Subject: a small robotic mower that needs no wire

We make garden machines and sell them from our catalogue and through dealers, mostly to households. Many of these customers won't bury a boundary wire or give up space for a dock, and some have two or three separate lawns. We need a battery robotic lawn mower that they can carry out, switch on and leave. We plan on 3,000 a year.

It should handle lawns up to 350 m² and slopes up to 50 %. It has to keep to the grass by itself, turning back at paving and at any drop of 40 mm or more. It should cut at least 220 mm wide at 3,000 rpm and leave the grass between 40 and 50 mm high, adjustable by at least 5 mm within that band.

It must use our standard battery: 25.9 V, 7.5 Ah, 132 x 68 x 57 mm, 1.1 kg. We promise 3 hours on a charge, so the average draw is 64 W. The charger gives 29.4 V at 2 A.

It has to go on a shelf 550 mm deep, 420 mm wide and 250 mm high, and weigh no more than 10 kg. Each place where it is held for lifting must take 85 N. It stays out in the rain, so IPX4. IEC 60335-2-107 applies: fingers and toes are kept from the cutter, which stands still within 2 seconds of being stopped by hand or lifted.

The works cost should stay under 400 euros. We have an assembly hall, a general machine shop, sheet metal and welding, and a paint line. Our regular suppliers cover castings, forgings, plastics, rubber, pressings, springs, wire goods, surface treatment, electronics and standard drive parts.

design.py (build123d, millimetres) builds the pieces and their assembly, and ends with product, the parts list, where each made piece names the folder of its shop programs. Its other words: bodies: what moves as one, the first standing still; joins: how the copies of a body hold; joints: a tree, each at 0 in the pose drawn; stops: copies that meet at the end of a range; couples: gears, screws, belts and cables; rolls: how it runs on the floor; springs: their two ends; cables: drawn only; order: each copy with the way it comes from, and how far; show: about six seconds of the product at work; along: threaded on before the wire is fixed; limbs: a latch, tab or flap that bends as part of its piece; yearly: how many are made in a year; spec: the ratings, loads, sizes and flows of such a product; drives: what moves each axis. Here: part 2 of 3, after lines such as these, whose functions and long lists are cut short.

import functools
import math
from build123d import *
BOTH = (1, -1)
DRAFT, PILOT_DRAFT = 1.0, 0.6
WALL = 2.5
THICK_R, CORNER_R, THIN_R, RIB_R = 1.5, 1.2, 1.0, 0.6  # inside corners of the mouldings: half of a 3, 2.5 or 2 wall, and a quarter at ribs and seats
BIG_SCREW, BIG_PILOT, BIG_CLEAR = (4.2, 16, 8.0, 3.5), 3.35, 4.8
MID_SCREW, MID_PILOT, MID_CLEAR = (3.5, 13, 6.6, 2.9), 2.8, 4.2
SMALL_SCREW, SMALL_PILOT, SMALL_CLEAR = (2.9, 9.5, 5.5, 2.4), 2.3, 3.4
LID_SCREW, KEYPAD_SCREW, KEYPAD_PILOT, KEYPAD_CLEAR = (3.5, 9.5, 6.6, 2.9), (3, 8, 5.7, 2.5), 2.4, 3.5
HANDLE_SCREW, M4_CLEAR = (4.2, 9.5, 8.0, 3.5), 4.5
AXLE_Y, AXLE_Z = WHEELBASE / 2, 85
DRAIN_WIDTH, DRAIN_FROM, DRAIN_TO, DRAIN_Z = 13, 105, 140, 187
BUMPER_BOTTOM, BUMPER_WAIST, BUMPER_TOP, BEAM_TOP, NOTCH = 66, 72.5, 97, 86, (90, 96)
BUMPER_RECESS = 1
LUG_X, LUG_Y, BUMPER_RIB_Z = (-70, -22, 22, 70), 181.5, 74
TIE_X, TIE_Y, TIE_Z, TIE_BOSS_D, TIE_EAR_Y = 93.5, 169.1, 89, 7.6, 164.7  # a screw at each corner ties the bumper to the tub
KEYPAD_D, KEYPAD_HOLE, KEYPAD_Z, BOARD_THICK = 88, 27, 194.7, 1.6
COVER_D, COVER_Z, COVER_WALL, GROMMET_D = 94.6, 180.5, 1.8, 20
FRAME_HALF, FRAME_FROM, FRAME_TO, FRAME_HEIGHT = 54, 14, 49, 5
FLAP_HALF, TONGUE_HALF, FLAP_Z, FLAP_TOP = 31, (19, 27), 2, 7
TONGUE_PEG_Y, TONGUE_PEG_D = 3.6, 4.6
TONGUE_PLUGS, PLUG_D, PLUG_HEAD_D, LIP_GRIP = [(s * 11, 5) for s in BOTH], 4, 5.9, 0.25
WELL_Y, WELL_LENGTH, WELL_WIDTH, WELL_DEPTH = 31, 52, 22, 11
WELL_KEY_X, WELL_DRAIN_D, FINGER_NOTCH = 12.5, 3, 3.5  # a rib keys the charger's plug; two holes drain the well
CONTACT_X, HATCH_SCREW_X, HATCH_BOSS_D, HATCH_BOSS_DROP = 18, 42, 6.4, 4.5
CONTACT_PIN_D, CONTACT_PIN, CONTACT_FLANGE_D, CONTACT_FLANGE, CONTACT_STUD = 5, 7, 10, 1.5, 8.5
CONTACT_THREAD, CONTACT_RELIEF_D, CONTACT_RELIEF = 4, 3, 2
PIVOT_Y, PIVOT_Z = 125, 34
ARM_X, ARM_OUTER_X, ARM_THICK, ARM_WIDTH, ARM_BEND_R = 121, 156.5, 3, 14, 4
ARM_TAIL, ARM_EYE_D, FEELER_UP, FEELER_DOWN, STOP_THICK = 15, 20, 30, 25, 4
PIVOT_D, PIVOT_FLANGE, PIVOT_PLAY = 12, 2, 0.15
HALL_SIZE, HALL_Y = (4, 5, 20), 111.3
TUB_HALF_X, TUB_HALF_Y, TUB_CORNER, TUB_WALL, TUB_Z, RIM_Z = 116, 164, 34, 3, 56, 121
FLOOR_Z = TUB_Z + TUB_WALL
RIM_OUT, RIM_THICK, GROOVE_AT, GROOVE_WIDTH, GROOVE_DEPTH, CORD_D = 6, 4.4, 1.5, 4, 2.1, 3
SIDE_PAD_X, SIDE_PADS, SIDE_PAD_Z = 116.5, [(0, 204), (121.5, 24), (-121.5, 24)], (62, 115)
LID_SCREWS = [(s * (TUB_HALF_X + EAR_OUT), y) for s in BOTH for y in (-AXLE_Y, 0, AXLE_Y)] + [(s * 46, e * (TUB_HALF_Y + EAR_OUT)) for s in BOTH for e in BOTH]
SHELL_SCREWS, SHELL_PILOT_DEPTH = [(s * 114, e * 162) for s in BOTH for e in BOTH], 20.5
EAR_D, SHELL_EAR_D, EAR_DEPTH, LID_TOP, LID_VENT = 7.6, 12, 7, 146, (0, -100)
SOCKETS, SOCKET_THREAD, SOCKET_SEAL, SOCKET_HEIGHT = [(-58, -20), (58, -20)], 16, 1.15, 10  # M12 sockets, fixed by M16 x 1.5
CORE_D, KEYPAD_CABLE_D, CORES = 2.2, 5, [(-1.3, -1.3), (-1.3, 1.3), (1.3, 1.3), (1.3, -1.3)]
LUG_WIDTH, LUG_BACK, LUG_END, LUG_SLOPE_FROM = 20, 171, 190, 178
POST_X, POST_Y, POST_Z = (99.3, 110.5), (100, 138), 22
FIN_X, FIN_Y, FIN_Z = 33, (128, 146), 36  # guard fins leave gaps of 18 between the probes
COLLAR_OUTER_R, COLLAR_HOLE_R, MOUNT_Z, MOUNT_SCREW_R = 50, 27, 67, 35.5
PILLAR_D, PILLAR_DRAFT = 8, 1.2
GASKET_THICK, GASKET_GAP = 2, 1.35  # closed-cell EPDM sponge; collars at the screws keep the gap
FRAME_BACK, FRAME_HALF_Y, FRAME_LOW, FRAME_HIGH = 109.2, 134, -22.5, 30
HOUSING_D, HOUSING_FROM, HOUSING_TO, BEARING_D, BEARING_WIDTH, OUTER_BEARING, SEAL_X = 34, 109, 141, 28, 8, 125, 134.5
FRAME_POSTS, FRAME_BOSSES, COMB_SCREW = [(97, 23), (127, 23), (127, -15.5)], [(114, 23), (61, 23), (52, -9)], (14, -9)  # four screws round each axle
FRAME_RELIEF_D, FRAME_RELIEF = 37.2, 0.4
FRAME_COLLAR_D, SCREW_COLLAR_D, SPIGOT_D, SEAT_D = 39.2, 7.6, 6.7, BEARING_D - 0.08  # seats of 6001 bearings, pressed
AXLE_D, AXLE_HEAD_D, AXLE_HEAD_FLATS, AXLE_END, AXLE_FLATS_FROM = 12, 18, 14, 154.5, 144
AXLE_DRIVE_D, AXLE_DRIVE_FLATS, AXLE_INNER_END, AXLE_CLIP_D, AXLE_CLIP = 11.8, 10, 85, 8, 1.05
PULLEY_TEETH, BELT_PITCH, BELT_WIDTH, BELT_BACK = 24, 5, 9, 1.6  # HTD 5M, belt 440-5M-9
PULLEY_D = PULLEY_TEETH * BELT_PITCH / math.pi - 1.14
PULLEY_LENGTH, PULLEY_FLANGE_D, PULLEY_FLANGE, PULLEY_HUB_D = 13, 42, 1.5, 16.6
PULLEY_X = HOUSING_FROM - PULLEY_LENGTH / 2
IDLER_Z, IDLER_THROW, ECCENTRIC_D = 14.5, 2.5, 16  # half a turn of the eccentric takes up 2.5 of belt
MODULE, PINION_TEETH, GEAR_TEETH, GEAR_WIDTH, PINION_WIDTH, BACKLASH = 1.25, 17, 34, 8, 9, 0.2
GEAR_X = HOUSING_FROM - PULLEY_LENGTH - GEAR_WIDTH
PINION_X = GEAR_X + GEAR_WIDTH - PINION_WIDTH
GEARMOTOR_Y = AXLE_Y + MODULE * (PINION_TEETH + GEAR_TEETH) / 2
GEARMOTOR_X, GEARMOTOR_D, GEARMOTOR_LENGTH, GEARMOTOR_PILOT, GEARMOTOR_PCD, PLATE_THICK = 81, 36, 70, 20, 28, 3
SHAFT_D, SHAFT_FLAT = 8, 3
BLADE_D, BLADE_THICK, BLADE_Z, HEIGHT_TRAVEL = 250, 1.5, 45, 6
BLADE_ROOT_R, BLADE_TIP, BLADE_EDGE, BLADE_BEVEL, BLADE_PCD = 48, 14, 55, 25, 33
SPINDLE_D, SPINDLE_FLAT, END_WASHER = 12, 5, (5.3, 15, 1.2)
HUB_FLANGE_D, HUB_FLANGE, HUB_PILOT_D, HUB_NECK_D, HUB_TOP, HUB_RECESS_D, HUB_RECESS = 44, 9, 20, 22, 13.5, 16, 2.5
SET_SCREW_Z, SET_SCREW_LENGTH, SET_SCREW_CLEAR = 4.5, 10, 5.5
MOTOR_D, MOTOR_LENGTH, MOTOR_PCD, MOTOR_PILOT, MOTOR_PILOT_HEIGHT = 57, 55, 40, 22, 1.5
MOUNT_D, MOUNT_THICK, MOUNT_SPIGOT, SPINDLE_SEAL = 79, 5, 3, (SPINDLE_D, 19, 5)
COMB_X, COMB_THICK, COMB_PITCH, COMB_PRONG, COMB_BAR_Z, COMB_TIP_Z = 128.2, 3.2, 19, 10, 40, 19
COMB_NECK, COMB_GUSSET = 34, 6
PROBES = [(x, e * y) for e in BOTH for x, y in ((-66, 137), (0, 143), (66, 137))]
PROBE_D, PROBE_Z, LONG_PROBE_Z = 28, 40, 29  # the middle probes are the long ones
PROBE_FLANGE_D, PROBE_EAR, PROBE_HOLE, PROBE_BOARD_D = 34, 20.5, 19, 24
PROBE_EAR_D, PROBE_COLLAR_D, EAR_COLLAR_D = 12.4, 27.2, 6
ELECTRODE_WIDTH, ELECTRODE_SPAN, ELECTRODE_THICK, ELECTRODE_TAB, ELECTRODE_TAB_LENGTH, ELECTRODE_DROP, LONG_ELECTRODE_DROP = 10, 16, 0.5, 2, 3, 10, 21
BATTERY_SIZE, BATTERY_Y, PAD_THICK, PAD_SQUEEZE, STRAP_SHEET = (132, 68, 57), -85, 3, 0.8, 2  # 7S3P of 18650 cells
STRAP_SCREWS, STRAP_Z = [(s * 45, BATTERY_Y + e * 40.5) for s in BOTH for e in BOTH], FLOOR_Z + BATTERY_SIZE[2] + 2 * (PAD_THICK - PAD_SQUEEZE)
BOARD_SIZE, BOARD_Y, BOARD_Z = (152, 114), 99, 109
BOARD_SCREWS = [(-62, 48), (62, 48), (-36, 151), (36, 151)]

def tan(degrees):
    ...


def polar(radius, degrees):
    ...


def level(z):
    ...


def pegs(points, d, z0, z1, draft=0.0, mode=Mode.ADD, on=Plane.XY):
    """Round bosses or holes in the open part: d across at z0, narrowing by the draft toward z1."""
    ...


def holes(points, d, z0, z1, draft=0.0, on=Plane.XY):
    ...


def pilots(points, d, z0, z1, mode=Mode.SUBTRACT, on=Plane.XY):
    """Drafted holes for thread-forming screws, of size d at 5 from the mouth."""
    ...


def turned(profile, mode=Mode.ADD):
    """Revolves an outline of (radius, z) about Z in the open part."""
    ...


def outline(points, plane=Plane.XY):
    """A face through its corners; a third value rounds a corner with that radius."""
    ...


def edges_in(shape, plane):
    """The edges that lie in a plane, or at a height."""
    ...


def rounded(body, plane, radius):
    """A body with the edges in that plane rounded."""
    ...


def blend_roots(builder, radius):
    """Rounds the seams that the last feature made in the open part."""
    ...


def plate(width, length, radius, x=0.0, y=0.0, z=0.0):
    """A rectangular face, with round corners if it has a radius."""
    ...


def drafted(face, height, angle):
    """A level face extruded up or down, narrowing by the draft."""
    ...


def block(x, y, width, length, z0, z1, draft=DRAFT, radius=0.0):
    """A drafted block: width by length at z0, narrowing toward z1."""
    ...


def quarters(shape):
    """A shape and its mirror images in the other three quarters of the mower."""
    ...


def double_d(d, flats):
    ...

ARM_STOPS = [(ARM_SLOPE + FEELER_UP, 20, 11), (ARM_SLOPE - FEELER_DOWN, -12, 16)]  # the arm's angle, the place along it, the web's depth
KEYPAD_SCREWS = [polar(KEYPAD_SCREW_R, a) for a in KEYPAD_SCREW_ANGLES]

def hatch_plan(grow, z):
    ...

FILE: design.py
def make_hatch_frame():
    with BuildPart() as frame:
        loft([hatch_plan(0, 0), hatch_plan(-0.03, 1.5), hatch_plan(-1.2, FRAME_HEIGHT - 1.4), hatch_plan(-3, FRAME_HEIGHT)], ruled=True)
        add(rounded(block(0, WELL_Y, 2 * FLAP_HALF + 1.5, 60, FRAME_HEIGHT + 1, FLAP_Z, 3), FLAP_Z, RIB_R), mode=Mode.SUBTRACT)
        with BuildPart(mode=Mode.SUBTRACT) as wings:  # cored from below
            loft([hatch_plan(-2.3, 0), hatch_plan(-3.2, FRAME_HEIGHT - 2.2)], ruled=True)
            add(block(0, WELL_Y, 2 * FLAP_HALF + 6, 60, FRAME_HEIGHT, -1, 3), mode=Mode.SUBTRACT)
            fillet(edges_in(wings, FRAME_HEIGHT - 2.2), THIN_R)
        pegs([(s * HATCH_SCREW_X, WELL_Y) for s in BOTH], HATCH_BOSS_D, FRAME_HEIGHT - 2, -HATCH_BOSS_DROP, DRAFT)
        blend_roots(frame, RIB_R)
        pilots([(s * HATCH_SCREW_X, WELL_Y) for s in BOTH], SMALL_PILOT, -HATCH_BOSS_DROP, FRAME_HEIGHT - 1.8)
        add(rounded(block(0, WELL_Y, WELL_LENGTH + 4, WELL_WIDTH + 4, 0.5, -WELL_DEPTH - 2, 1, 5), -WELL_DEPTH - 2, THIN_R + 2))
        blend_roots(frame, THIN_R)
        add(rounded(block(0, WELL_Y, WELL_LENGTH, WELL_WIDTH, FLAP_Z, -WELL_DEPTH, 1, 3), -WELL_DEPTH, THIN_R), mode=Mode.SUBTRACT)
        add(block(0, FRAME_TO, DRAIN_WIDTH + 1, 2 * FINGER_NOTCH, FLAP_Z, 0, 3, 2), mode=Mode.SUBTRACT)  # a fingertip gets under the flap here
        add(block(WELL_KEY_X, WELL_Y - WELL_WIDTH / 2 + 1, 2, 4, -WELL_DEPTH, -2))
        holes([(s * WELL_KEY_X, WELL_Y + WELL_WIDTH / 2 - 3) for s in BOTH], WELL_DRAIN_D, -WELL_DEPTH, -WELL_DEPTH - 2, DRAFT)
        holes([(s * CONTACT_X, WELL_Y) for s in BOTH], 4.2, -WELL_DEPTH, -WELL_DEPTH - 2)
        add(block(0, WELL_Y, 19.3, 13, -WELL_DEPTH, -WELL_DEPTH - 2), mode=Mode.SUBTRACT)  # cut-out for a 19 x 13 rocker switch
    return frame.part


def make_hatch_flap():
    """A soft lid: its tongue is the hinge and hangs on two barbed plugs; its lip grips the well."""
    corners = [(FLAP_HALF - 4, FRAME_FROM - 0.5), (FLAP_HALF, FRAME_FROM + 5), (FLAP_HALF - 1, FRAME_TO - 4), (FLAP_HALF - 12, FRAME_TO + 2.5)]
    def plan(less, z):
        face = outline(corners + [(-x, y) for x, y in corners[::-1]], level(z))
        face = face.fillet_2d(5, face.vertices())
        return Face(face.outer_wire().offset_2d(-less)) if less else face
    with BuildPart() as flap:
        loft([plan(0, FLAP_Z), plan(0.04, FLAP_Z + 1.6), plan(0.5, FLAP_TOP - 1.5), plan(2.5, FLAP_TOP)], ruled=True)
        with BuildPart():
            extrude(outline([(0, 0), (FRAME_FROM - 5, 0), (FRAME_FROM - 3, FLAP_Z + 0.4), (FRAME_FROM + 2, FLAP_Z + 0.4), (FRAME_FROM + 2, FLAP_Z + 2.2), (FRAME_FROM - 4, FLAP_Z + 2.2), (FRAME_FROM - 6, 1.9), (0, 1.9)], Plane.YZ), FLAP_HALF, both=True)
            sides = list(zip(TONGUE_HALF, (-1, FRAME_FROM + 3)))
            extrude(outline(sides + [(-x, y) for x, y in sides[::-1]]), FLAP_TOP, dir=(0, 0, 1), taper=DRAFT, mode=Mode.INTERSECT)
        holes([(0, TONGUE_PEG_Y)], TONGUE_PEG_D + 0.4, 0, 1, 3)
        pegs(TONGUE_PLUGS, PLUG_D, 0, -WALL, DRAFT)
        pegs(TONGUE_PLUGS, PLUG_HEAD_D, -WALL, -WALL - 4, 22)
        loft([plate(WELL_LENGTH + grow, WELL_WIDTH + grow, 3 + grow / 2, 0, WELL_Y, FLAP_Z - drop) for grow, drop in ((LIP_GRIP, 0), (LIP_GRIP - 0.07, 1.8), (-0.6, 3))], ruled=True)
        add(block(0, WELL_Y, WELL_LENGTH - 3.4, WELL_WIDTH - 3.4, FLAP_Z - 3, FLAP_TOP - 3, 3, 2), mode=Mode.SUBTRACT)
    return flap.part


def make_charging_contact():
    pin, flange, stud, neck = CONTACT_PIN_D / 2, CONTACT_FLANGE_D / 2, CONTACT_THREAD / 2, CONTACT_RELIEF_D / 2
    with BuildPart() as contact:
        turned([(0, -CONTACT_STUD), (stud - 0.5, -CONTACT_STUD), (stud, 0.5 - CONTACT_STUD), (stud, -CONTACT_RELIEF), (neck, -CONTACT_RELIEF), (neck, 0), (flange, 0), (flange, CONTACT_FLANGE), (pin, CONTACT_FLANGE),
                (pin, CONTACT_FLANGE + CONTACT_PIN - 0.8), (pin - 0.8, CONTACT_FLANGE + CONTACT_PIN), (0, CONTACT_FLANGE + CONTACT_PIN)])
    return contact.part


# ---------------------------------------------------------------- tub and lid

MOUNT_SCREWS = [polar(MOUNT_SCREW_R, a) for a in range(45, 360, 90)]
PROBE_SCREWS = [(x + s * PROBE_EAR, y) for x, y in PROBES for s in BOTH]
PILLARS = [(STRAP_SCREWS, STRAP_Z), (BOARD_SCREWS, BOARD_Z)]
PLATE_SCREWS, IDLER_SCREW = FRAME_POSTS[:2], (IDLER_THROW, IDLER_Z)
FRAME_SCREWS, COMB_SCREWS, POST_HOLES = ([(e * y, z) for y, z in points for e in BOTH] for points in (FRAME_POSTS[2:] + FRAME_BOSSES, [COMB_SCREW], PLATE_SCREWS))
FRAME_COLLARS = [*FRAME_SCREWS, *COMB_SCREWS, *POST_HOLES, IDLER_SCREW]
WALL_PLANE = Plane((0, 0, TUB_HALF_X - TUB_WALL), x_dir=(1, 0, 0), z_dir=(0, -tan(DRAFT), 1))
GASKET_PLANE = WALL_PLANE.offset(-GASKET_GAP)
POST_DRAFT, GATE_TAB_X = 1.5, 128
HALL_X, HALL_Z = sum(POST_X) / 2, POST_Z + WALL


def side_plane(s, y=0.0, z=AXLE_Z, x=0.0):
    """Coordinates of the left (1) or right (-1) side: Z points outward, Y up."""
    return Plane((s * x, y, z), x_dir=(0, s, 0), z_dir=(s, 0, 0))


def tub_plan(grow, z):
    return plate(2 * (TUB_HALF_X + grow), 2 * (TUB_HALF_Y + grow), TUB_CORNER + grow, z=z)


def tub_block(*rows):
    """The tub's outline, grown by so much at each of two heights."""
    (grow, z), (last, top) = rows
    return drafted(tub_plan(grow, z), top - z, math.degrees(math.atan2(grow - last, abs(top - z))))


def tub_wall(grow, z0, z1):
    return tub_block(*[(grow + (z - AXLE_Z) * tan(DRAFT), z) for z in (z0, z1)])


def feeler_post(wall):
    x, y = sum(POST_X) / 2, sum(POST_Y) / 2
    return block(x, y, POST_X[1] - POST_X[0] - 2 * wall, POST_Y[1] - POST_Y[0] - 2 * wall, TUB_Z + 1 + 1.2 * wall, POST_Z + wall, POST_DRAFT, 4.5 - wall)


def feeler_stop(angle, along, deep):
    """A web that stands edge-on over the arm and leads its force up into the tub's wall."""
    root = POST_X[1] - 1.7
    grow = (ARM_X - root) * tan(PILOT_DRAFT)
    plane = Plane((0, PIVOT_Y, PIVOT_Z), x_dir=(0, *polar(1, angle)), z_dir=(1, 0, 0))
    return block(along, (ARM_WIDTH + deep) / 2, STOP_THICK + 2 * grow, deep + 2 * grow, root, ARM_X + ARM_THICK + 1, PILOT_DRAFT).moved(Location(plane))


def lug_pocket(x):
    floor = BEAM_TOP - BUMPER_RECESS + TUB_WALL
    return rounded(block(x, LUG_BACK + TUB_WALL + 15, LUG_WIDTH - 2 * WALL, 30, RIM_Z + 1, floor, DRAFT, 2), floor, CORNER_R)


def over_lugs():
    """All that lies over the rim and over the sloping cheeks of the bumper lugs."""
    foot = BEAM_TOP - BUMPER_RECESS + TUB_WALL + 1
    edge = [(LUG_SLOPE_FROM, RIM_Z), (LUG_END - 1, foot), (240, foot), (240, 170)]
    return Solid.extrude(outline(edge + [(-y, z) for y, z in edge[::-1]], Plane.YZ.offset(-200)), (400, 0, 0))


@functools.cache
def tub_room():
    """The room inside the tub: its left half."""
    left = lambda points: [p for p in points if p[0] > 0]
    both_ends = lambda shape: [shape, shape.mirror(Plane.XZ)]
    with BuildPart() as room:
        add(rounded(tub_wall(-TUB_WALL, FLOOR_Z, RIM_Z + 1), FLOOR_Z, THICK_R))
        turned([(0, TUB_Z), (COLLAR_OUTER_R + 1.5, TUB_Z), (COLLAR_OUTER_R - 4, MOUNT_Z, THICK_R + TUB_WALL), (0, MOUNT_Z)], Mode.SUBTRACT)
        blend_roots(room, THICK_R)
        turned([(28.6, MOUNT_Z), (28.7, MOUNT_Z - 1.5), (31.3, MOUNT_Z - 1.5), (31.4, MOUNT_Z)])  # groove of an O-ring 58 x 2
        split(bisect_by=Plane.YZ)
        add(both_ends(feeler_post(WALL)))
        blend_roots(room, WALL)
        # two ribs locate each drop-off sensor
        add([rib for s in BOTH for rib in both_ends(block(HALL_X, HALL_Y + s * (HALL_SIZE[1] / 2 + 1.15), 8, 2, HALL_Z, HALL_Z + 10, 2))], mode=Mode.SUBTRACT)
        fillet([edge for edge in edges_in(room, HALL_Z) if abs(edge.center().Y) > HALL_Y + HALL_SIZE[1]], THIN_R)
        for points, top in PILLARS:
            holes(left(points), PILLAR_D + 2 * (top - TUB_Z) * tan(PILLAR_DRAFT), TUB_Z, top, PILLAR_DRAFT)
            blend_roots(room, CORNER_R)
        add([block(BATTERY_SIZE[0] / 2 + 3.8, BATTERY_Y + e * 28.5, 6.8, 3.4, TUB_Z, FLOOR_Z + 14) for e in BOTH], mode=Mode.SUBTRACT)  # battery stops
        blend_roots(room, CORNER_R)
        add([block(22, BATTERY_Y + e * (BATTERY_SIZE[1] / 2 + 4.2), 2.4, 8, TUB_Z, FLOOR_Z + 14, 0.6) for e in BOTH], mode=Mode.SUBTRACT)
        fillet([edge for edge in room.edges(Select.NEW) if edge.center().Y < BATTERY_Y], RIB_R)  # the collar braces the other one
        add([block(70, y, 62, 2, TUB_Z, FLOOR_Z + 2.5) for y in (-24, 24)], mode=Mode.SUBTRACT)  # floor ribs
        blend_roots(room, RIB_R)
        pilots(left(MOUNT_SCREWS), MID_PILOT, MOUNT_Z, MOUNT_Z - 10.6, Mode.ADD)
        for points, top in PILLARS:
            pilots(left(points), MID_PILOT, top, top - 12, Mode.ADD)
        mirror(about=Plane.YZ)
    return room.part


def seal_groove():
    lip = GROOVE_WIDTH / 2
    outer, inner = (tub_block((GROOVE_AT + s * (lip - 0.1), RIM_Z - GROOVE_DEPTH), (GROOVE_AT + s * lip, RIM_Z + 0.1)) for s in BOTH)
    return rounded(outer - inner, RIM_Z - GROOVE_DEPTH, RIB_R)


def ear_plan(x, y, d, z):
    """A round ear at the rim, with a neck toward the wall."""
    inward = Vector(max(min(x, TUB_HALF_X - TUB_CORNER), TUB_CORNER - TUB_HALF_X) - x, max(min(y, TUB_HALF_Y - TUB_CORNER), TUB_CORNER - TUB_HALF_Y) - y).normalized()
    plane, neck = Plane((x, y, z), x_dir=inward, z_dir=(0, 0, 1)), 8
    at = lambda u, v: plane.from_local_coords((u, v))
    return Face(Wire([Edge.make_three_point_arc(at(0, d / 2), at(-d / 2, 0), at(0, -d / 2)), *Wire.make_polygon([at(0, -d / 2), at(neck, -d / 2), at(neck, d / 2), at(0, d / 2)], close=False).edges()]))


def ears(z0, z1):
    """Ears for the lid's and the shell's screws, full size at z0."""
    return [drafted(ear_plan(x, y, d, z0), z1 - z0, 1.5) for points, d in ((LID_SCREWS, EAR_D), (SHELL_SCREWS, SHELL_EAR_D)) for x, y in points]


def tub_quarter():
    """A quarter of the tub as a full body: the left rear one."""
    seat, lugs = BEAM_TOP - BUMPER_RECESS, [x for x in LUG_X if x > 0]
    pivot, tie = side_plane(1, PIVOT_Y, PIVOT_Z), side_plane(1, TIE_Y, TIE_Z)
    low, high = seat - 2, RIM_Z - RIM_THICK
    wall = TUB_HALF_Y + (low - AXLE_Z) * tan(DRAFT)
    with BuildPart() as quarter:
        add(rounded(tub_wall(0, TUB_Z, RIM_Z - 1), TUB_Z, 3))
        add(tub_block((RIM_OUT - 0.1, RIM_Z - RIM_THICK), (RIM_OUT, RIM_Z)))
        blend_roots(quarter, THICK_R)
        turned([(0, TUB_Z - 2), (COLLAR_OUTER_R - 0.9, TUB_Z - 2), (COLLAR_OUTER_R - 5.6, MOUNT_Z - 3.5, THICK_R), (COLLAR_HOLE_R + 0.06, MOUNT_Z - 3.5), (COLLAR_HOLE_R, MOUNT_Z), (0, MOUNT_Z)], Mode.SUBTRACT)
        blend_roots(quarter, THICK_R + TUB_WALL)
        Box(2 * TUB_HALF_X, 2 * TUB_HALF_Y, 2 * RIM_Z, align=Align.MIN, mode=Mode.INTERSECT)
        pegs(MOUNT_SCREWS[:1], 7.6, MOUNT_Z - 1, TUB_Z - 1.2, DRAFT)
        blend_roots(quarter, CORNER_R)
        add(block(FIN_X, sum(FIN_Y) / 2, 3, FIN_Y[1] - FIN_Y[0], TUB_Z + 1, FIN_Z))
        blend_roots(quarter, CORNER_R)
        add(feeler_post(0))
        blend_roots(quarter, THICK_R)
        pegs([(0, 0)], ARM_EYE_D + 0.4, POST_X[1] - 1.5, ARM_X - PIVOT_PLAY, DRAFT, on=pivot)
        blend_roots(quarter, THIN_R)
        for stop in ARM_STOPS:
            add(feeler_stop(*stop))
            fillet([edge for edge in quarter.edges(Select.NEW) if edge.length > STOP_THICK and edge.center().Z < TUB_Z - 2], RIB_R)
        with BuildPart():  # lugs for the bumper
            add([block(x, (TUB_HALF_Y - 2 + LUG_END) / 2, LUG_WIDTH, LUG_END - TUB_HALF_Y + 2, RIM_Z, seat) for x in lugs])
            add([over_lugs(), *map(lug_pocket, lugs)], mode=Mode.SUBTRACT)
        fillet([edge for edge in quarter.edges(Select.NEW) if edge.center().Z < RIM_Z - 1], CORNER_R)
        add([rounded(block(x, (wall + LUG_BACK + 1.3) / 2, LUG_WIDTH - 2 * WALL - 1.3, LUG_BACK + 1.3 - wall, low, high, DRAFT, 2), high, CORNER_R) for x in lugs], mode=Mode.SUBTRACT)  # cored from below
        pegs([(0, 0)], TIE_BOSS_D + 0.5, LUG_X[-1] + LUG_WIDTH / 2 - 1.5, TIE_X, DRAFT, on=tie)
        fillet([edge for edge in quarter.edges(Select.NEW) if edge.length > 10], RIB_R)
        pilots([(0, 0)], MID_PILOT, TIE_X, TIE_X - 11.5, on=tie)
        holes([(0, 0)], ARM_EYE_D - 4, ARM_X, POST_X[1], DRAFT, on=pivot)
        pegs([(0, 0)], PIVOT_D - 0.6, POST_X[1], ARM_X - PIVOT_PLAY, DRAFT, on=pivot)
        fillet(edges_in(quarter, pivot.offset(POST_X[1])), RIB_R)
        pilots([(0, 0)], BIG_PILOT, ARM_X, POST_X[1] - 1, on=pivot)
    return quarter.part


def make_tub():
    seat, (low, high) = BEAM_TOP - BUMPER_RECESS, SIDE_PAD_Z
    with BuildPart() as tub:
        add(quarters(tub_quarter()))
        add([*ears(RIM_Z, RIM_Z - RIM_THICK + 0.6), block(GATE_TAB_X - 3, 0, 6, EAR_D - 0.6, RIM_Z, RIM_Z - 3.4)])  # ears and gate tab
        pegs(LID_SCREWS, EAR_D - 0.35, RIM_Z - 1, RIM_Z - EAR_DEPTH, DRAFT)
        add([block(y, (low + high) / 2 - AXLE_Z, width, high - low, TUB_HALF_X - 2, SIDE_PAD_X, 3).moved(Location(side_plane(s))) for s in BOTH for y, width in SIDE_PADS])
        with BuildPart(mode=Mode.SUBTRACT):
            for s in BOTH:
                pegs([(e * AXLE_Y, 0) for e in BOTH], HOUSING_D + 1.1, SIDE_PAD_X, TUB_HALF_X - 5, DRAFT, on=side_plane(s))
                pegs(FRAME_SCREWS + COMB_SCREWS, BIG_CLEAR + 0.4, SIDE_PAD_X, TUB_HALF_X - 5, DRAFT, on=side_plane(s))
                pegs([IDLER_SCREW, *((s * y, z) for y, z in PLATE_SCREWS)], M4_CLEAR + 0.3, SIDE_PAD_X, TUB_HALF_X - 5, DRAFT, on=side_plane(s))
        add([tub_room(), seal_groove()], mode=Mode.SUBTRACT)
        with BuildPart(mode=Mode.SUBTRACT):
            for points, top in PILLARS:
                pegs(points, PILLAR_D - 4.6 + 2 * (top - TUB_Z) * tan(PILLAR_DRAFT), TUB_Z, top - 14, PILLAR_DRAFT)
            pegs(PROBES, PROBE_HOLE, TUB_Z, FLOOR_Z, DRAFT)
            pegs(PROBE_SCREWS, MID_CLEAR, TUB_Z, FLOOR_Z, DRAFT)
            pegs(LID_SCREWS, MID_PILOT, RIM_Z - EAR_DEPTH, RIM_Z)
            pegs(SHELL_SCREWS, BIG_CLEAR + 0.3, RIM_Z - RIM_THICK, RIM_Z, DRAFT)
            pegs([(x, e * LUG_Y) for x in LUG_X for e in BOTH], BIG_CLEAR + 0.2, seat, seat + TUB_WALL, DRAFT)
    return tub.part


def lid_room():
    with BuildPart() as room:
        add(tub_block((-5, RIM_Z - 3), (-8.6, LID_TOP - WALL)))
        fillet(room.edges().group_by(Axis.Z)[-1], 5)
        add([*(block(x, 0, 1.6, 2 * TUB_HALF_Y, LID_TOP - 1, LID_TOP - 8, 0.6) for x in (-36, 36)),
             *(block(0, y, 2 * TUB_HALF_X, 1.6, LID_TOP - 1, LID_TOP - 8, 0.6) for y in (-60, 0, 115))], mode=Mode.SUBTRACT)
        fillet([edge for edge in room.edges(Select.NEW) if edge.bounding_box().min.Z > LID_TOP - WALL - 0.01], RIB_R)
    return room.part


def make_lid():
    with BuildPart() as lid:
        add(tub_block((-2.9, RIM_Z + 0.5), (-6.1, LID_TOP)))
        fillet(lid.edges().group_by(Axis.Z)[-1], 5 + WALL)
        add(tub_block((RIM_OUT, RIM_Z), (RIM_OUT - 0.1, RIM_Z + WALL)))
        blend_roots(lid, CORNER_R)
        add(tub_block((-3.3, RIM_Z - 3), (-2.8, RIM_Z)))  # spigot
        fillet(lid.faces().filter_by(Plane.XY).sort_by(Axis.Z)[1].inner_wires()[0].edges(), RIB_R)
        add(ears(RIM_Z, RIM_Z + WALL))
        add(lid_room(), mode=Mode.SUBTRACT)
        holes(LID_SCREWS, MID_CLEAR + 0.2, RIM_Z + WALL, RIM_Z, DRAFT)
        holes(SHELL_SCREWS, BIG_CLEAR + 0.3, RIM_Z + WALL, RIM_Z, DRAFT)
        holes(SOCKETS, SOCKET_THREAD + 0.3, LID_TOP, LID_TOP - WALL, DRAFT)
        holes([LID_VENT], 5, LID_TOP, LID_TOP - WALL, DRAFT)
    return lid.part


# ---------------------------------------------------------------- wheel drives

AXLES = [(e * AXLE_Y, 0) for e in BOTH]
POST_END = GEARMOTOR_X + PLATE_THICK
GEARMOTOR_SCREWS = [polar(GEARMOTOR_PCD / 2, a) for a in range(45, 360, 90)]
AXLE_FLATS_TO = HOUSING_FROM + 0.2
AXLE_CLIPS = (GEAR_X - AXLE_CLIP - 0.2, GEAR_X + GEAR_WIDTH - AXLE_CLIP - 0.2)


def make_drive_frame(stock=0.0):
    """With stock, the bearing seats are as moulded, before they are bored."""
    r, seat = HOUSING_D / 2, SEAT_D / 2
    spigots, bosses = FRAME_SCREWS[:2], FRAME_SCREWS[2:] + COMB_SCREWS
    with BuildPart() as frame:
        add(block(0, (FRAME_LOW + FRAME_HIGH) / 2, 2 * FRAME_HALF_Y, FRAME_HIGH - FRAME_LOW, TUB_HALF_X - 1, FRAME_BACK, DRAFT, 5))
        split(bisect_by=GASKET_PLANE, keep=Keep.BOTTOM)
        pegs(AXLES, FRAME_COLLAR_D, -0.1, GASKET_GAP, 3, on=GASKET_PLANE)
        holes(AXLES, FRAME_RELIEF_D, GASKET_GAP, GASKET_GAP - FRAME_RELIEF, 30, on=GASKET_PLANE)  # sinks the housing's round root clear of the tub's wall
        pegs(FRAME_COLLARS, SCREW_COLLAR_D, -0.1, GASKET_GAP, 3, on=GASKET_PLANE)
        for z in (FRAME_LOW + 1.6, FRAME_HIGH - 1.6):
            add(block(0, z, 2 * (AXLE_Y - 27), 2.2, FRAME_BACK + 1, FRAME_BACK - 1.4))
        pegs(AXLES, HOUSING_D + 0.1, FRAME_BACK + 1, HOUSING_TO, 0.55)
        blend_roots(frame, CORNER_R)
        pegs(AXLES, HOUSING_D, FRAME_BACK + 1, HOUSING_FROM, 3)
        pegs(POST_HOLES + spigots, 9.2, FRAME_BACK + 1, POST_END, 0.6)
        blend_roots(frame, CORNER_R)
        pegs(spigots, SPIGOT_D, POST_END, GEARMOTOR_X + 0.2, DRAFT)  # locates the motor plate
        holes(spigots, BIG_PILOT, GEARMOTOR_X, GEARMOTOR_X + 16, PILOT_DRAFT)
        pegs(bosses, 9, FRAME_BACK + 1, FRAME_BACK - 11.5, DRAFT)  # blind, so that no water follows the threads
        blend_roots(frame, CORNER_R)
        pilots(spigots + bosses, BIG_PILOT, TUB_HALF_X - 1, SIDE_PAD_X - BIG_SCREW[1] - 0.8)
        holes([*POST_HOLES, IDLER_SCREW], M4_CLEAR + 0.6, POST_END, TUB_HALF_X - 1, PILOT_DRAFT)
        with BuildPart(mode=Mode.PRIVATE) as bore:
            inner = HOUSING_FROM + BEARING_WIDTH
            mouth, lead = seat - stock / 2, 0.5 + stock / 2
            turned([(0, HOUSING_FROM), (seat + 0.5, HOUSING_FROM), (mouth, HOUSING_FROM + lead), (seat - stock, inner), (r - 4.4, inner), (r - 4.3, OUTER_BEARING), (seat - stock, OUTER_BEARING),
                    (mouth, HOUSING_TO - lead), (seat + 0.5, HOUSING_TO), (0, HOUSING_TO)])
        with Locations(*AXLES):
            add(bore.part, mode=Mode.SUBTRACT)
    return frame.part


def frame_gasket_face():
    with BuildSketch(mode=Mode.PRIVATE) as face:
        add(plate(2 * FRAME_HALF_Y, FRAME_HIGH - FRAME_LOW, 5, y=(FRAME_LOW + FRAME_HIGH) / 2))
        for points, d in ((AXLES, FRAME_COLLAR_D + 0.4), (FRAME_COLLARS, SCREW_COLLAR_D + 0.3)):
            with Locations(*points):
                Circle(d / 2, mode=Mode.SUBTRACT)
    return face.sketch.face()


def make_frame_gasket():
    with BuildPart() as gasket:
        extrude(frame_gasket_face(), GASKET_THICK, dir=(0, 0, 1))
    return gasket.part

def axle_outline():
    """(radius, z) from the wheel's end inward."""
    head, journal, drive, groove = AXLE_HEAD_D / 2, AXLE_D / 2, AXLE_DRIVE_D / 2, AXLE_CLIP_D / 2
    shoulder = OUTER_BEARING + BEARING_WIDTH
    grooves = [p for z in AXLE_CLIPS[::-1] for p in ((drive, z + AXLE_CLIP), (groove, z + AXLE_CLIP), (groove, z), (drive, z))]
    return [(head - 0.8, AXLE_END), (head, AXLE_END - 0.8), (head, shoulder + 1), (head - 1, shoulder), (journal, shoulder), (journal, AXLE_FLATS_TO + 0.4), (drive, AXLE_FLATS_TO),
            *grooves, (drive, AXLE_INNER_END + 0.6), (drive - 0.6, AXLE_INNER_END)]


AXLE_TAP, AXLE_DRILL = 13, 16.5  # M10


def make_axle():
    with BuildPart() as axle:
        turned([(5, AXLE_END), *axle_outline(), (0, AXLE_INNER_END), (0, AXLE_END - AXLE_DRILL - 4.25 / tan(70)), (4.25, AXLE_END - AXLE_DRILL), (4.25, AXLE_END - AXLE_TAP), (5, AXLE_END - AXLE_TAP)])
        for flats, z0, z1 in ((AXLE_HEAD_FLATS, AXLE_FLATS_FROM, AXLE_END), (AXLE_DRIVE_FLATS, AXLE_INNER_END, AXLE_FLATS_TO)):
            with Locations(*[(0, s * (flats / 2 + 5), (z0 + z1) / 2) for s in BOTH]):
                Box(30, 10, z1 - z0, mode=Mode.SUBTRACT)
    return axle.part


def pulley_teeth(z):
    r, pitch, edges = PULLEY_D / 2, 360 / PULLEY_TEETH, []
    for a in (k * pitch for k in range(PULLEY_TEETH)):
        at = lambda radius, turn: (*polar(radius, a + turn), z)
        edges += [Edge.make_spline([at(r, -5.4), at(r - 1.35, -4.3), at(r - 2.15, 0), at(r - 1.35, 4.3), at(r, 5.4)]), Edge.make_three_point_arc(at(r, 5.4), at(r, pitch / 2), at(r, pitch - 5.4))]
    return Face(Wire(edges))


PULLEY_FACE = PULLEY_LENGTH / 2 - 0.4


def make_pulley():
    half = PULLEY_LENGTH / 2
    with BuildPart() as pulley:
        extrude(pulley_teeth(-PULLEY_FACE), 2 * PULLEY_FACE, dir=(0, 0, 1))
        pegs([(0, 0)], PULLEY_FLANGE_D, PULLEY_FACE - PULLEY_FLANGE, PULLEY_FACE)
        for s in BOTH:
            pegs([(0, 0)], PULLEY_HUB_D + 0.2, s * PULLEY_FACE, s * half, 12)
        extrude(double_d(AXLE_DRIVE_D + 0.15, AXLE_DRIVE_FLATS + 0.15), half, both=True, mode=Mode.SUBTRACT)
    return pulley.part


IDLER_X = PULLEY_X - BEARING_WIDTH / 2
ECCENTRIC_SEAT_D = AXLE_D + 0.01  # seat of a 6001 bearing, m5, pressed
ECCENTRIC_LENGTH, TOMMY_AT, TOMMY_D, TOMMY_DEPTH = FRAME_BACK - IDLER_X, -3, 3, 5


def eccentric_outline():
    """(radius, z) from the free end to the frame."""
    r, flange = ECCENTRIC_SEAT_D / 2, ECCENTRIC_D / 2
    return [(r - 0.5, 0), (r, 0.5), (r, BEARING_WIDTH), (flange, BEARING_WIDTH), (flange, ECCENTRIC_LENGTH)]


def make_idler_eccentric():
    """Carries the belt's idler. It is turned by a pin in its tommy hole, and locked by a screw from outside the tub."""
    with BuildPart() as eccentric:
        turned([(0, 0), *eccentric_outline(), (0, ECCENTRIC_LENGTH)])
        holes([(IDLER_THROW, 0)], 4, 0, ECCENTRIC_LENGTH)
        holes([(TOMMY_AT, 0)], TOMMY_D, 0, TOMMY_DEPTH)
    return eccentric.part


def involute(teeth):
    """A 20 degree spur gear's face, with a tooth on +X."""
    pitch = MODULE * teeth / 2
    base, tip, root = pitch * math.cos(math.radians(20)), pitch + MODULE, pitch - 1.25 * MODULE
    roll = lambda r: math.tan(math.acos(base / r)) - math.acos(base / r)
    half = lambda r: math.degrees((math.pi * MODULE / 2 - BACKLASH / 2) / (2 * pitch) + roll(pitch) - roll(max(r, base)))
    start, edges = max(base, root + 0.5), []
    radii = [start + (tip - start) * k / 4 for k in range(5)]
    for a in (k * 360 / teeth for k in range(teeth)):
        up, down = ([Vector(polar(r, a + s * half(r))) for r in radii] for s in (-1, 1))
        edges += [Edge.make_three_point_arc(*points) for points in (up[:3], up[2:], down[2:], down[:3])]
        edges += [Edge.make_line(up[-1], down[-1]), Edge.make_three_point_arc(down[0], polar(root, a + 180 / teeth), polar(start, a + 360 / teeth - half(start)))]
    return Face(Wire(edges))


def single_d(d, flat):
    with BuildSketch(mode=Mode.PRIVATE) as section:
        Circle(d / 2)
        with Locations((flat + d, 0)):
            Rectangle(2 * d, 2 * d, mode=Mode.SUBTRACT)
    return section.sketch.face()


def make_axle_gear():
    with BuildPart() as gear:
        extrude(involute(GEAR_TEETH), GEAR_WIDTH, dir=(0, 0, 1))
        extrude(double_d(AXLE_DRIVE_D + 0.15, AXLE_DRIVE_FLATS + 0.15), GEAR_WIDTH, dir=(0, 0, 1), mode=Mode.SUBTRACT)
    return gear.part


def make_pinion():
    with BuildPart() as pinion:
        extrude(involute(PINION_TEETH), PINION_WIDTH, dir=(0, 0, 1))
        extrude(single_d(SHAFT_D + 0.12, SHAFT_FLAT + 0.06), PINION_WIDTH, dir=(0, 0, 1), mode=Mode.SUBTRACT)
    return pinion.part


PLATE_POSTS = [(y - GEARMOTOR_Y, z) for y, z in FRAME_POSTS]


def motor_plate_face(tapped=4.0):
    """The holes of the plate screws are punched smaller, and then tapped M4."""
    posts = PLATE_POSTS
    with BuildSketch(mode=Mode.PRIVATE) as face:
        Polygon((-19, -20), (posts[2][0] + 6.5, posts[2][1] - 6.5), (posts[1][0] + 6.5, posts[0][1] + 6.5), (posts[0][0] - 6.5, posts[0][1] + 6.5), align=None)
        fillet(face.vertices(), 6)
        Circle(GEARMOTOR_PILOT / 2 + 0.1, mode=Mode.SUBTRACT)
        with Locations(*GEARMOTOR_SCREWS):
            Circle(1.7, mode=Mode.SUBTRACT)
        with Locations(*posts[:2]):
            Circle(tapped / 2, mode=Mode.SUBTRACT)
        with Locations(posts[2]):
            Circle(SPIGOT_D / 2 + 0.1, mode=Mode.SUBTRACT)
    return face.sketch.face()


def make_motor_plate():
    with BuildPart() as sheet:
        extrude(motor_plate_face(), PLATE_THICK, dir=(0, 0, 1))
    return sheet.part


# ---------------------------------------------------------------- cutter

BLADE_ARMS = range(45, 360, 90)  # from the height set screw, whose key swings in the gap between two arms
BLADE_SCREWS = [polar(BLADE_PCD / 2, a) for a in BLADE_ARMS]
MOTOR_SCREWS = [polar(MOTOR_PCD / 2, a) for a in range(0, 360, 90)]
HUB_Z = BLADE_Z + BLADE_THICK
MOTOR_Z = MOUNT_Z + MOUNT_THICK
SPINDLE_END, SPINDLE_SHOULDER = HUB_Z - BLADE_THICK + HUB_RECESS - HEIGHT_TRAVEL / 2, HUB_Z + HUB_TOP + HEIGHT_TRAVEL / 2
SPINDLE_SEAL_Z = MOTOR_Z - MOTOR_PILOT_HEIGHT - 0.2 - SPINDLE_SEAL[2]
BLADE_POINT = (math.sqrt(BLADE_D ** 2 - BLADE_TIP ** 2) / 2, BLADE_TIP / 2)


def mount_bore():
    """(radius, z) from the motor's face down: its pilot, the seal's seat, and the hole for the shaft."""
    pilot, seat, step = MOTOR_PILOT / 2 + 0.02, SPINDLE_SEAL[1] / 2, SPINDLE_SEAL_Z + SPINDLE_SEAL[2]
    return [(pilot + 0.3, MOTOR_Z), (pilot, MOTOR_Z - 0.3), (pilot, step), (seat + 0.4, step), (seat, step - 0.4), (seat, SPINDLE_SEAL_Z), (SPINDLE_D / 2 + 1, SPINDLE_SEAL_Z), (SPINDLE_D / 2 + 1, MOUNT_Z - MOUNT_SPIGOT)]


def mount_outline():
    """(radius, z) from the spigot's face up."""
    spigot, low = COLLAR_HOLE_R - 0.15, MOUNT_Z - MOUNT_SPIGOT
    return [(spigot - 0.6, low), (spigot, low + 0.6), (spigot, MOUNT_Z), (MOUNT_D / 2, MOUNT_Z), (MOUNT_D / 2, MOTOR_Z)]


def make_motor_mount():
    """Aluminium: it leads the motor's heat out through the tub's floor, into the draught of the blade."""
    with BuildPart() as mount:
        turned(mount_bore() + mount_outline())
        holes(MOUNT_SCREWS, MID_CLEAR, MOTOR_Z, MOUNT_Z)
        holes(MOTOR_SCREWS, M4_CLEAR, MOTOR_Z, MOUNT_Z - MOUNT_SPIGOT)
    return mount.part


HUB_BORE = (SPINDLE_D + 0.04, SPINDLE_FLAT + 0.04)


def make_blade_hub():
    """Driven by the shaft's flat. It slides between the flat's shoulder and the end washer, so it can't come off."""
    pilot, flange, neck, low = HUB_PILOT_D / 2, HUB_FLANGE_D / 2, HUB_NECK_D / 2, -BLADE_THICK
    with BuildPart() as hub:
        turned([(0, low), (pilot - 0.4, low), (pilot, low + 0.4), (pilot, 0), (flange, 0), (flange, HUB_FLANGE), (neck, HUB_FLANGE), (neck, HUB_TOP), (0, HUB_TOP)])
        holes([(0, 0)], HUB_RECESS_D, low, low + HUB_RECESS)
        extrude(single_d(*HUB_BORE), HUB_TOP, dir=(0, 0, 1), mode=Mode.SUBTRACT)
        holes(BLADE_SCREWS, 4, 0, HUB_FLANGE)
        holes([(0, SET_SCREW_Z)], 5, 0, flange, on=Plane.YZ)
        holes([(0, SET_SCREW_Z)], SET_SCREW_CLEAR, SPINDLE_FLAT + SET_SCREW_LENGTH, flange, on=Plane.YZ)
    return hub.part


def blade_face():
    with BuildSketch(mode=Mode.PRIVATE) as face:
        Polygon(*[Vector(p).rotate(Axis.Z, a) for a in BLADE_ARMS for p in ((BLADE_POINT[0], -BLADE_POINT[1]), BLADE_POINT, polar(BLADE_ROOT_R, 45))], align=None)
        fillet([v for v in face.vertices() if math.hypot(v.X, v.Y) < BLADE_ROOT_R + 1], 20)
        Circle(HUB_PILOT_D / 2 + 0.1, mode=Mode.SUBTRACT)
        with Locations(*BLADE_SCREWS):
            Circle(2.25, mode=Mode.SUBTRACT)
    return face.sketch.face()


def blade_edges(length=BLADE_EDGE):
    """Each arm's cutting edge, from past its point inward, with the metal on its left."""
    way = (Vector(polar(BLADE_ROOT_R, 45)) - Vector(BLADE_POINT)).normalized()
    return [[(Vector(BLADE_POINT) + way * run).rotate(Axis.Z, a) for run in (-5, length)] for a in BLADE_ARMS]


def make_blade():
    with BuildPart() as blade:
        extrude(blade_face(), BLADE_THICK, dir=(0, 0, 1))
        for start, end in blade_edges():
            across = Plane(start, x_dir=(end - start).normalized().rotate(Axis.Z, 90), z_dir=end - start)
            extrude(outline([(-1, -tan(BLADE_BEVEL)), (6, 6 * tan(BLADE_BEVEL)), (-1, 6 * tan(BLADE_BEVEL))], across), (end - start).length, dir=end - start, mode=Mode.SUBTRACT)
    return blade.part


def comb_back():
    """The comb's inner face from top to bottom, as (height over the axles, distance from the middle)."""
    return [(COMB_SCREW[1] + 8, SIDE_PAD_X), (TUB_Z + 4 - AXLE_Z, SIDE_PAD_X), (TUB_Z - AXLE_Z, COMB_X), (COMB_TIP_Z - AXLE_Z, COMB_X)]


def make_guard_comb():
    thick, bar, tip, half = COMB_THICK, COMB_BAR_Z - AXLE_Z, COMB_TIP_Z - AXLE_Z, COMB_PITCH + COMB_PRONG / 2
    back = comb_back()
    (ear, screw), top = COMB_SCREW, back[0][0]
    right = [(ear + 6, top), (ear + 6, screw - 8), (COMB_NECK / 2, screw - 14), (COMB_NECK / 2, bar + 5), (half, bar), (half, tip), (half - COMB_PRONG, tip), (half - COMB_PRONG, bar - 2), (COMB_PRONG / 2, bar - 2), (COMB_PRONG / 2, tip)]
    with BuildPart() as comb:
        extrude(outline(back + [(v + (2 if 0 < k < 3 else 0), w + thick) for k, (v, w) in enumerate(back)][::-1], Plane.YZ), 30, both=True)
        face = outline(right + [(-u, v) for u, v in right[::-1]], level(SIDE_PAD_X))
        extrude(face.fillet_2d(1.5, face.vertices()), COMB_X + thick - SIDE_PAD_X, dir=(0, 0, 1), taper=DRAFT, mode=Mode.INTERSECT)
        for u in (-COMB_PITCH, 0, COMB_PITCH):
            for s in BOTH:  # two grooves leave three ribs on each prong
                add(block(u + s * 1.8, (bar + tip) / 2 - 3, 2, bar - tip + 2, COMB_X + thick, COMB_X + thick - 1, 5), mode=Mode.SUBTRACT)
        gusset = [(back[1][0] + 1, SIDE_PAD_X + 1.5), (back[2][0] + 1.4, COMB_X + 1), (back[2][0] + 2, COMB_X + thick), (top - 2, SIDE_PAD_X + thick), (top - 2, SIDE_PAD_X + 1.5)]
        for u in (-COMB_GUSSET, COMB_GUSSET):  # gussets keep the comb off the blade
            loft([Face(Wire.make_polygon([(u + s * (1 - (w - SIDE_PAD_X) * tan(DRAFT)), v, w) for v, w in gusset])) for s in BOTH], ruled=True)
        holes(COMB_SCREWS, BIG_CLEAR, SIDE_PAD_X + thick, SIDE_PAD_X, DRAFT)
    return comb.part


# ---------------------------------------------------------------- probes, battery and boards

PROBE_BOARD_Z = TUB_Z - BOARD_THICK - 0.25
PROBE_TABS = [(s * (ELECTRODE_SPAN - ELECTRODE_THICK) / 2, 0) for s in BOTH]
PROBE_TAB_HOLE, PROBE_KEY, PROBE_NOTCH, ELECTRODE_BEND_R, ELECTRODE_PILOT = 2.4, 10.3, 2, 0.5, 2.5


PROBE_FACE_Z = TUB_Z - GASKET_GAP


def probe_flange(less=0.0, z=0.0):
    """An oval flange: the cap's circle and two ears, joined by their tangents."""
    big, small = PROBE_FLANGE_D / 2 - less, PROBE_EAR_D / 2 - less
    angle = math.degrees(math.acos((big - small) / PROBE_EAR))
    crown, ear = Vector(*polar(big, angle), z), Vector(*polar(small, angle), z) + Vector(PROBE_EAR, 0)
    at = lambda p, u, v: Vector(u * p.X, v * p.Y, z)
    edges = [Edge.make_line(at(crown, u, v), at(ear, u, v)) for u in BOTH for v in BOTH]
    edges += [Edge.make_three_point_arc(at(crown, 1, s), (0, s * big, z), at(crown, -1, s)) for s in BOTH]
    edges += [Edge.make_three_point_arc(at(ear, s, 1), (s * (PROBE_EAR + small), 0, z), at(ear, s, -1)) for s in BOTH]
    return Face(Wire(edges))


def probe_gasket_face():
    with BuildSketch(mode=Mode.PRIVATE) as face:
        add(probe_flange())
        Circle(PROBE_COLLAR_D / 2 + 0.2, mode=Mode.SUBTRACT)
        with GridLocations(2 * PROBE_EAR, 0, 2, 1):
            Circle(EAR_COLLAR_D / 2 + 0.1, mode=Mode.SUBTRACT)
    return face.sketch.face()


def make_probe_gasket():
    with BuildPart() as gasket:
        extrude(probe_gasket_face(), GASKET_THICK, dir=(0, 0, 1))
    return gasket.part


def probe_cap(tip):
    seat, lugs = PROBE_BOARD_D / 2 + 0.2, [(s * PROBE_EAR, 0) for s in BOTH]
    with BuildPart() as cap:
        pegs([(0, 0)], PROBE_D - 2 * GASKET_GAP * tan(2), PROBE_FACE_Z, tip, 2)
        fillet(cap.edges().sort_by(Axis.Z)[0], 6.5)
        loft([probe_flange(0, PROBE_FACE_Z), probe_flange(0.05, PROBE_FACE_Z - WALL)], ruled=True)
        pegs([(0, 0)], PROBE_COLLAR_D, PROBE_FACE_Z, TUB_Z, 3)
        pegs(lugs, EAR_COLLAR_D, PROBE_FACE_Z, TUB_Z, 3)
        pegs(lugs, 7.4, PROBE_FACE_Z, TUB_Z - 12, DRAFT)
        pilots(lugs, MID_PILOT, TUB_Z, TUB_Z - 10.6)
        with BuildPart(mode=Mode.SUBTRACT) as room:
            pegs([(0, 0)], PROBE_D - 2 * WALL, TUB_Z, tip + WALL, 2)
            fillet(room.edges().sort_by(Axis.Z)[0], 4)
        holes([(0, 0)], 2 * seat + 0.05, TUB_Z, PROBE_BOARD_Z, DRAFT)
        add(block(0, PROBE_KEY + 1.2, 1.9, 2.4, tip + 4, TUB_Z - 0.3, 0.6))  # key for the board
    return cap.part


def make_probe_cap():
    return probe_cap(PROBE_Z)


def make_long_probe_cap():
    return probe_cap(LONG_PROBE_Z)


def probe_electrode(drop):
    """Its origin is on the underside of the probe's board."""
    half, t, top = ELECTRODE_SPAN / 2, ELECTRODE_THICK, ELECTRODE_TAB_LENGTH
    with BuildPart() as electrode:
        with BuildSketch(Plane.XZ) as section:
            Polygon((-half, top), (-half, -drop), (half, -drop), (half, top), (half - t, top), (half - t, t - drop), (t - half, t - drop), (t - half, top), align=None)
            outer, inner = section.vertices().group_by(Axis.Y)[:2]
            fillet(outer, ELECTRODE_BEND_R + t)
            fillet(section.vertices().filter_by(lambda v: abs(abs(v.X) - half + t) < 0.01 and v.Y < 0), ELECTRODE_BEND_R)
        extrude(amount=ELECTRODE_WIDTH / 2, both=True)
        with Locations(*[(0, s * (ELECTRODE_WIDTH + ELECTRODE_TAB) / 2, top) for s in BOTH]):
            Box(30, ELECTRODE_WIDTH, 2 * top, mode=Mode.SUBTRACT)
        holes([(0, 0)], ELECTRODE_PILOT, -drop, t - drop)
    return electrode.part


def make_probe_electrode():
    return probe_electrode(ELECTRODE_DROP)


def make_long_probe_electrode():
    return probe_electrode(LONG_ELECTRODE_DROP)


def make_probe_board():
    with BuildPart() as board:
        pegs([(0, 0)], PROBE_BOARD_D, 0, BOARD_THICK)
        holes(PROBE_TABS, PROBE_TAB_HOLE, 0, BOARD_THICK)
        with Locations((0, PROBE_KEY + 2.5, 0)):
            Box(PROBE_NOTCH, 5, 3 * BOARD_THICK, mode=Mode.SUBTRACT)
    return board.part


def make_keypad_board():
    with BuildPart() as board:
        pegs([(0, 0)], KEYPAD_D, 0, BOARD_THICK)
        holes([(0, 0)], KEYPAD_HOLE, 0, BOARD_THICK)
        holes(KEYPAD_SCREWS, KEYPAD_CLEAR, 0, BOARD_THICK)
    return board.part


def make_main_board():
    with BuildPart() as board:
        extrude(plate(*BOARD_SIZE, 3), BOARD_THICK, dir=(0, 0, 1))
        holes([(x, y - BOARD_Y) for x, y in BOARD_SCREWS], 4.3, 0, BOARD_THICK)
    return board.part


def battery_strap_face():
    x, y = STRAP_SCREWS[0][0], STRAP_SCREWS[0][1] - BATTERY_Y
    quarter = [(x + 8, y + 7), (x - 8, y + 7), (x - 8, 22)]
    with BuildSketch(mode=Mode.PRIVATE) as face:
        upper = quarter + [(-u, v) for u, v in quarter[::-1]]
        Polygon(*upper, *[(u, -v) for u, v in upper[::-1]], align=None)
        fillet(face.vertices(), 5)
        with GridLocations(2 * x, 2 * y, 2, 2):
            Circle(MID_CLEAR / 2, mode=Mode.SUBTRACT)
    return face.sketch.face()


def make_battery_strap():
    with BuildPart() as strap:
        extrude(battery_strap_face(), STRAP_SHEET, dir=(0, 0, 1))
    return strap.part


PAD_SIZE = (100, 40, 3)


def make_battery_pad():
    with BuildPart() as pad:
        extrude(plate(*PAD_SIZE), PAD_THICK, dir=(0, 0, 1))
    return pad.part


# ---------------------------------------------------------------- bought parts

def ring(inner, outer, z0, z1):
    with BuildPart() as part:
        pegs([(0, 0)], outer, z0, z1)
        if inner:
            holes([(0, 0)], inner, z0, z1)
    return part.part


def bearing_ring(inner, outer):
    with BuildPart() as part:
        add(ring(inner, outer, 0, BEARING_WIDTH))
        chamfer(part.edges().filter_by(GeomType.CIRCLE), 0.3)
    return part.part


def hex_socket(flats, z, depth):
    with BuildSketch(level(z), mode=Mode.PRIVATE) as socket:
        RegularPolygon(flats / 2, 6, major_radius=False)
    return Solid.extrude(socket.sketch.face().moved(Location()), (0, 0, -depth))


def tapping_screw(d, length, head, high):
    with BuildPart() as screw:
        turned([(0, -length), (0.1 * d, -length), (d / 2, 0.8 * d - length), (d / 2, 0), (head / 2, 0), (head / 2, 0.58 * high), (0.34 * head, high), (0, high)])
        with Locations((0, 0, high)), PolarLocations(0, 2, angular_range=180):
            Box(d, 0.2 * d, high, mode=Mode.SUBTRACT)
    return screw.part


def button_screw(d, length, head, high, key):
    with BuildPart() as screw:
        with BuildSketch(Plane.XZ):
            with BuildLine():
                Polyline((0.2 * head, high), (0, high), (0, -length), (0.44 * d, -length), (d / 2, 0.06 * d - length), (d / 2, 0), (head / 2, 0), (head / 2, 0.15 * high))
                ThreePointArc((head / 2, 0.15 * high), (0.38 * head, 0.67 * high), (0.2 * head, high))
            make_face()
        revolve(axis=Axis.Z)
        add(hex_socket(key, high, 0.55 * high), mode=Mode.SUBTRACT)
    return screw.part


def cap_screw(d, length, head, key):
    with BuildPart() as screw:
        turned([(0, -length), (0.38 * d, -length), (d / 2, 0.12 * d - length), (d / 2, 0), (head / 2, 0), (head / 2, 0.9 * d), (head / 2 - 0.1 * d, d), (0, d)])
        add(hex_socket(key, d, 0.55 * d), mode=Mode.SUBTRACT)
    return screw.part


def set_screw(d, length, key):
    with BuildPart() as screw:
        turned([(0, -length), (0.38 * d, -length), (d / 2, 0.12 * d - length), (d / 2, 0), (0, 0)])
        add(hex_socket(key, 0, 0.5 * length), mode=Mode.SUBTRACT)
    return screw.part


def nut(d, flats, high, collar=0.0):
    with BuildPart() as part:
        add(hex_socket(flats, high, high))
        if collar:
            pegs([(0, 0)], flats - 0.3, high, high + collar, 14)
        holes([(0, 0)], d, 0, high + collar)
    return part.part


def e_clip(groove, outer, thick):
    with BuildPart() as clip:
        add(ring(groove, outer, 0, thick))
        with Locations((outer / 2, 0, thick / 2)):
            Box(outer, 0.84 * groove, thick, mode=Mode.SUBTRACT)
    return clip.part


def o_ring(bore, cord):
    with BuildPart() as part:
        Torus((bore + cord) / 2, cord / 2)
    return part.part


def lip_seal(shaft, outer, width):
    lip, r = shaft / 2 - 0.15, outer / 2 + 0.15
    with BuildPart() as seal:
        turned([(r, 0), (r, width), (lip + 0.8, width), (lip, 0.4 * width), (lip + 1, 0.2 * width), (lip + 1.8, width - 1.2), (r - 1.2, width - 1.2), (r - 1.2, 0)])
    return seal.part


def make_lid_seal():
    path = tub_plan(GROOVE_AT, RIM_Z - GROOVE_DEPTH + CORD_D / 2).outer_wire()
    with BuildPart() as cord:
        with BuildSketch(Plane(path @ 0, z_dir=path % 0)):
            Circle(CORD_D / 2)
        sweep(path=path)
    return cord.part


PLUG_NECK, PLUG_AXIS, PLUG_REACH = 8, 18, 28


def make_lid_socket():
    """An M12 socket that is fitted from inside; its origin is on its flange."""
    with BuildPart() as socket:
        pegs([(0, 0)], SOCKET_THREAD, 0, SOCKET_HEIGHT)
        add(hex_socket(22, 0, 3))
        pegs([(0, 0)], 13, -3, -7)
        holes([(0, 0)], 12, SOCKET_HEIGHT, SOCKET_HEIGHT - PLUG_NECK - 1)
    return socket.part


def make_lid_plug():
    """An angled M12 plug, moulded on its lead; its origin is on the socket's mouth."""
    with BuildPart() as plug:
        turned([(0, -PLUG_NECK), (6, -PLUG_NECK), (6, 0), (7.5, 0), (7.5, 9), (6.5, 9), (6.5, PLUG_AXIS + 5), (5, PLUG_AXIS + 6.5), (0, PLUG_AXIS + 6.5)])
        pegs([(0, PLUG_AXIS)], 11, 0, PLUG_REACH, 2, on=Plane.XZ)
    return plug.part


def make_grommet():
    """Moulded on the keypad's lead; its origin is on the cover's underside."""
    r, bore = GROMMET_D / 2 + 0.2, KEYPAD_CABLE_D / 2
    with BuildPart() as grommet:
        turned([(bore, -5), (bore + 2, -5), (bore + 3, -2), (r + 1.5, -2), (r + 1.5, 0), (r, 0), (r, COVER_WALL), (r + 0.6, COVER_WALL), (r - 0.5, COVER_WALL + 1.5), (r - 2, COVER_WALL + 1.5), (r - 2, 0), (bore, 0)])
    return grommet.part


def make_cable_clip():
    with BuildPart() as clip:
        extrude(outline([(-9, 0), (9, 0), (9, 1), (-5, 1), (-5, 4.1), (5, 4.1), (5, 3.4), (6.2, 3.4), (7, 5.3), (-6.2, 5.3), (-6.2, 1), (-9, 1)], Plane.XZ), 6, both=True)
    return clip.part


def belt_face(thick):
    """All that the belt encloses, so far out from the pulleys' tips: round both pulleys and under the idler."""
    r, idler = PULLEY_D / 2 + thick, BEARING_D / 2 + BELT_BACK - thick
    slope = math.degrees(math.asin((r + idler) / math.hypot(AXLE_Y, IDLER_Z)) - math.atan2(IDLER_Z, AXLE_Y))
    leave, meet = Vector(AXLE_Y, 0) + Vector(polar(r, 90 + slope)), Vector(0, IDLER_Z) + Vector(polar(idler, slope - 90))
    flip = lambda p: Vector(-p.X, p.Y)
    half = [Edge.make_three_point_arc((AXLE_Y, -r), (AXLE_Y + r, 0), leave), Edge.make_line(leave, meet)]
    return Face(Wire([*half, *(edge.mirror(Plane.YZ) for edge in half), Edge.make_three_point_arc(meet, (0, IDLER_Z - idler), flip(meet)), Edge.make_line((-AXLE_Y, -r), (AXLE_Y, -r))]))


def make_belt():
    with BuildPart() as belt:
        extrude(belt_face(BELT_BACK), BELT_WIDTH / 2, both=True)
        extrude(belt_face(0), BELT_WIDTH / 2, both=True, mode=Mode.SUBTRACT)
    return belt.part


def make_gearmotor():
    r = GEARMOTOR_D / 2
    with BuildPart() as case:
        turned([(SHAFT_D / 2 + 0.05, 2), (GEARMOTOR_PILOT / 2, 2), (GEARMOTOR_PILOT / 2, 0), (r, 0), (r, -33), (r - 0.5, -33), (r - 0.5, -35), (r, -35), (r, 1 - GEARMOTOR_LENGTH), (r - 1, -GEARMOTOR_LENGTH),
                (0, -GEARMOTOR_LENGTH), (0, -16), (SHAFT_D / 2 + 0.05, -16)])
        holes(GEARMOTOR_SCREWS, 3, 0, -7)
    return case.part


PINION_CLIP = PINION_X + PINION_WIDTH + 0.1


def motor_shaft(d, flat, z0, z1, flat_from, flat_to):
    """A motor's shaft as ordered, with its flat."""
    with BuildPart() as shaft:
        pegs([(0, 0)], d - 0.03, z0, z1)
        chamfer(shaft.edges().filter_by(GeomType.CIRCLE), 0.4)
        with Locations((flat + 2, 0, (flat_from + flat_to) / 2)):
            Box(4, d, flat_to - flat_from, mode=Mode.SUBTRACT)
    return shaft.part


def make_gearmotor_shaft():
    groove = PINION_CLIP - GEARMOTOR_X
    with BuildPart() as shaft:
        add(motor_shaft(SHAFT_D, SHAFT_FLAT, -15.9, 18, PINION_X - GEARMOTOR_X - 0.1, 18))
        add(ring(5.96, 10, groove - 0.02, groove + 0.73), mode=Mode.SUBTRACT)  # for a DIN 6799 clip of size 6
    return shaft.part


SPINDLE_TAP, MOTOR_TAP = 14, 9  # M5 and M4


def make_blade_motor_shaft():
    with BuildPart() as shaft:
        add(motor_shaft(SPINDLE_D, SPINDLE_FLAT, SPINDLE_END, MOTOR_Z + MOTOR_LENGTH - 5.1, SPINDLE_END, SPINDLE_SHOULDER))
        holes([(0, 0)], 5, SPINDLE_END, SPINDLE_END + SPINDLE_TAP)
    return shaft.part
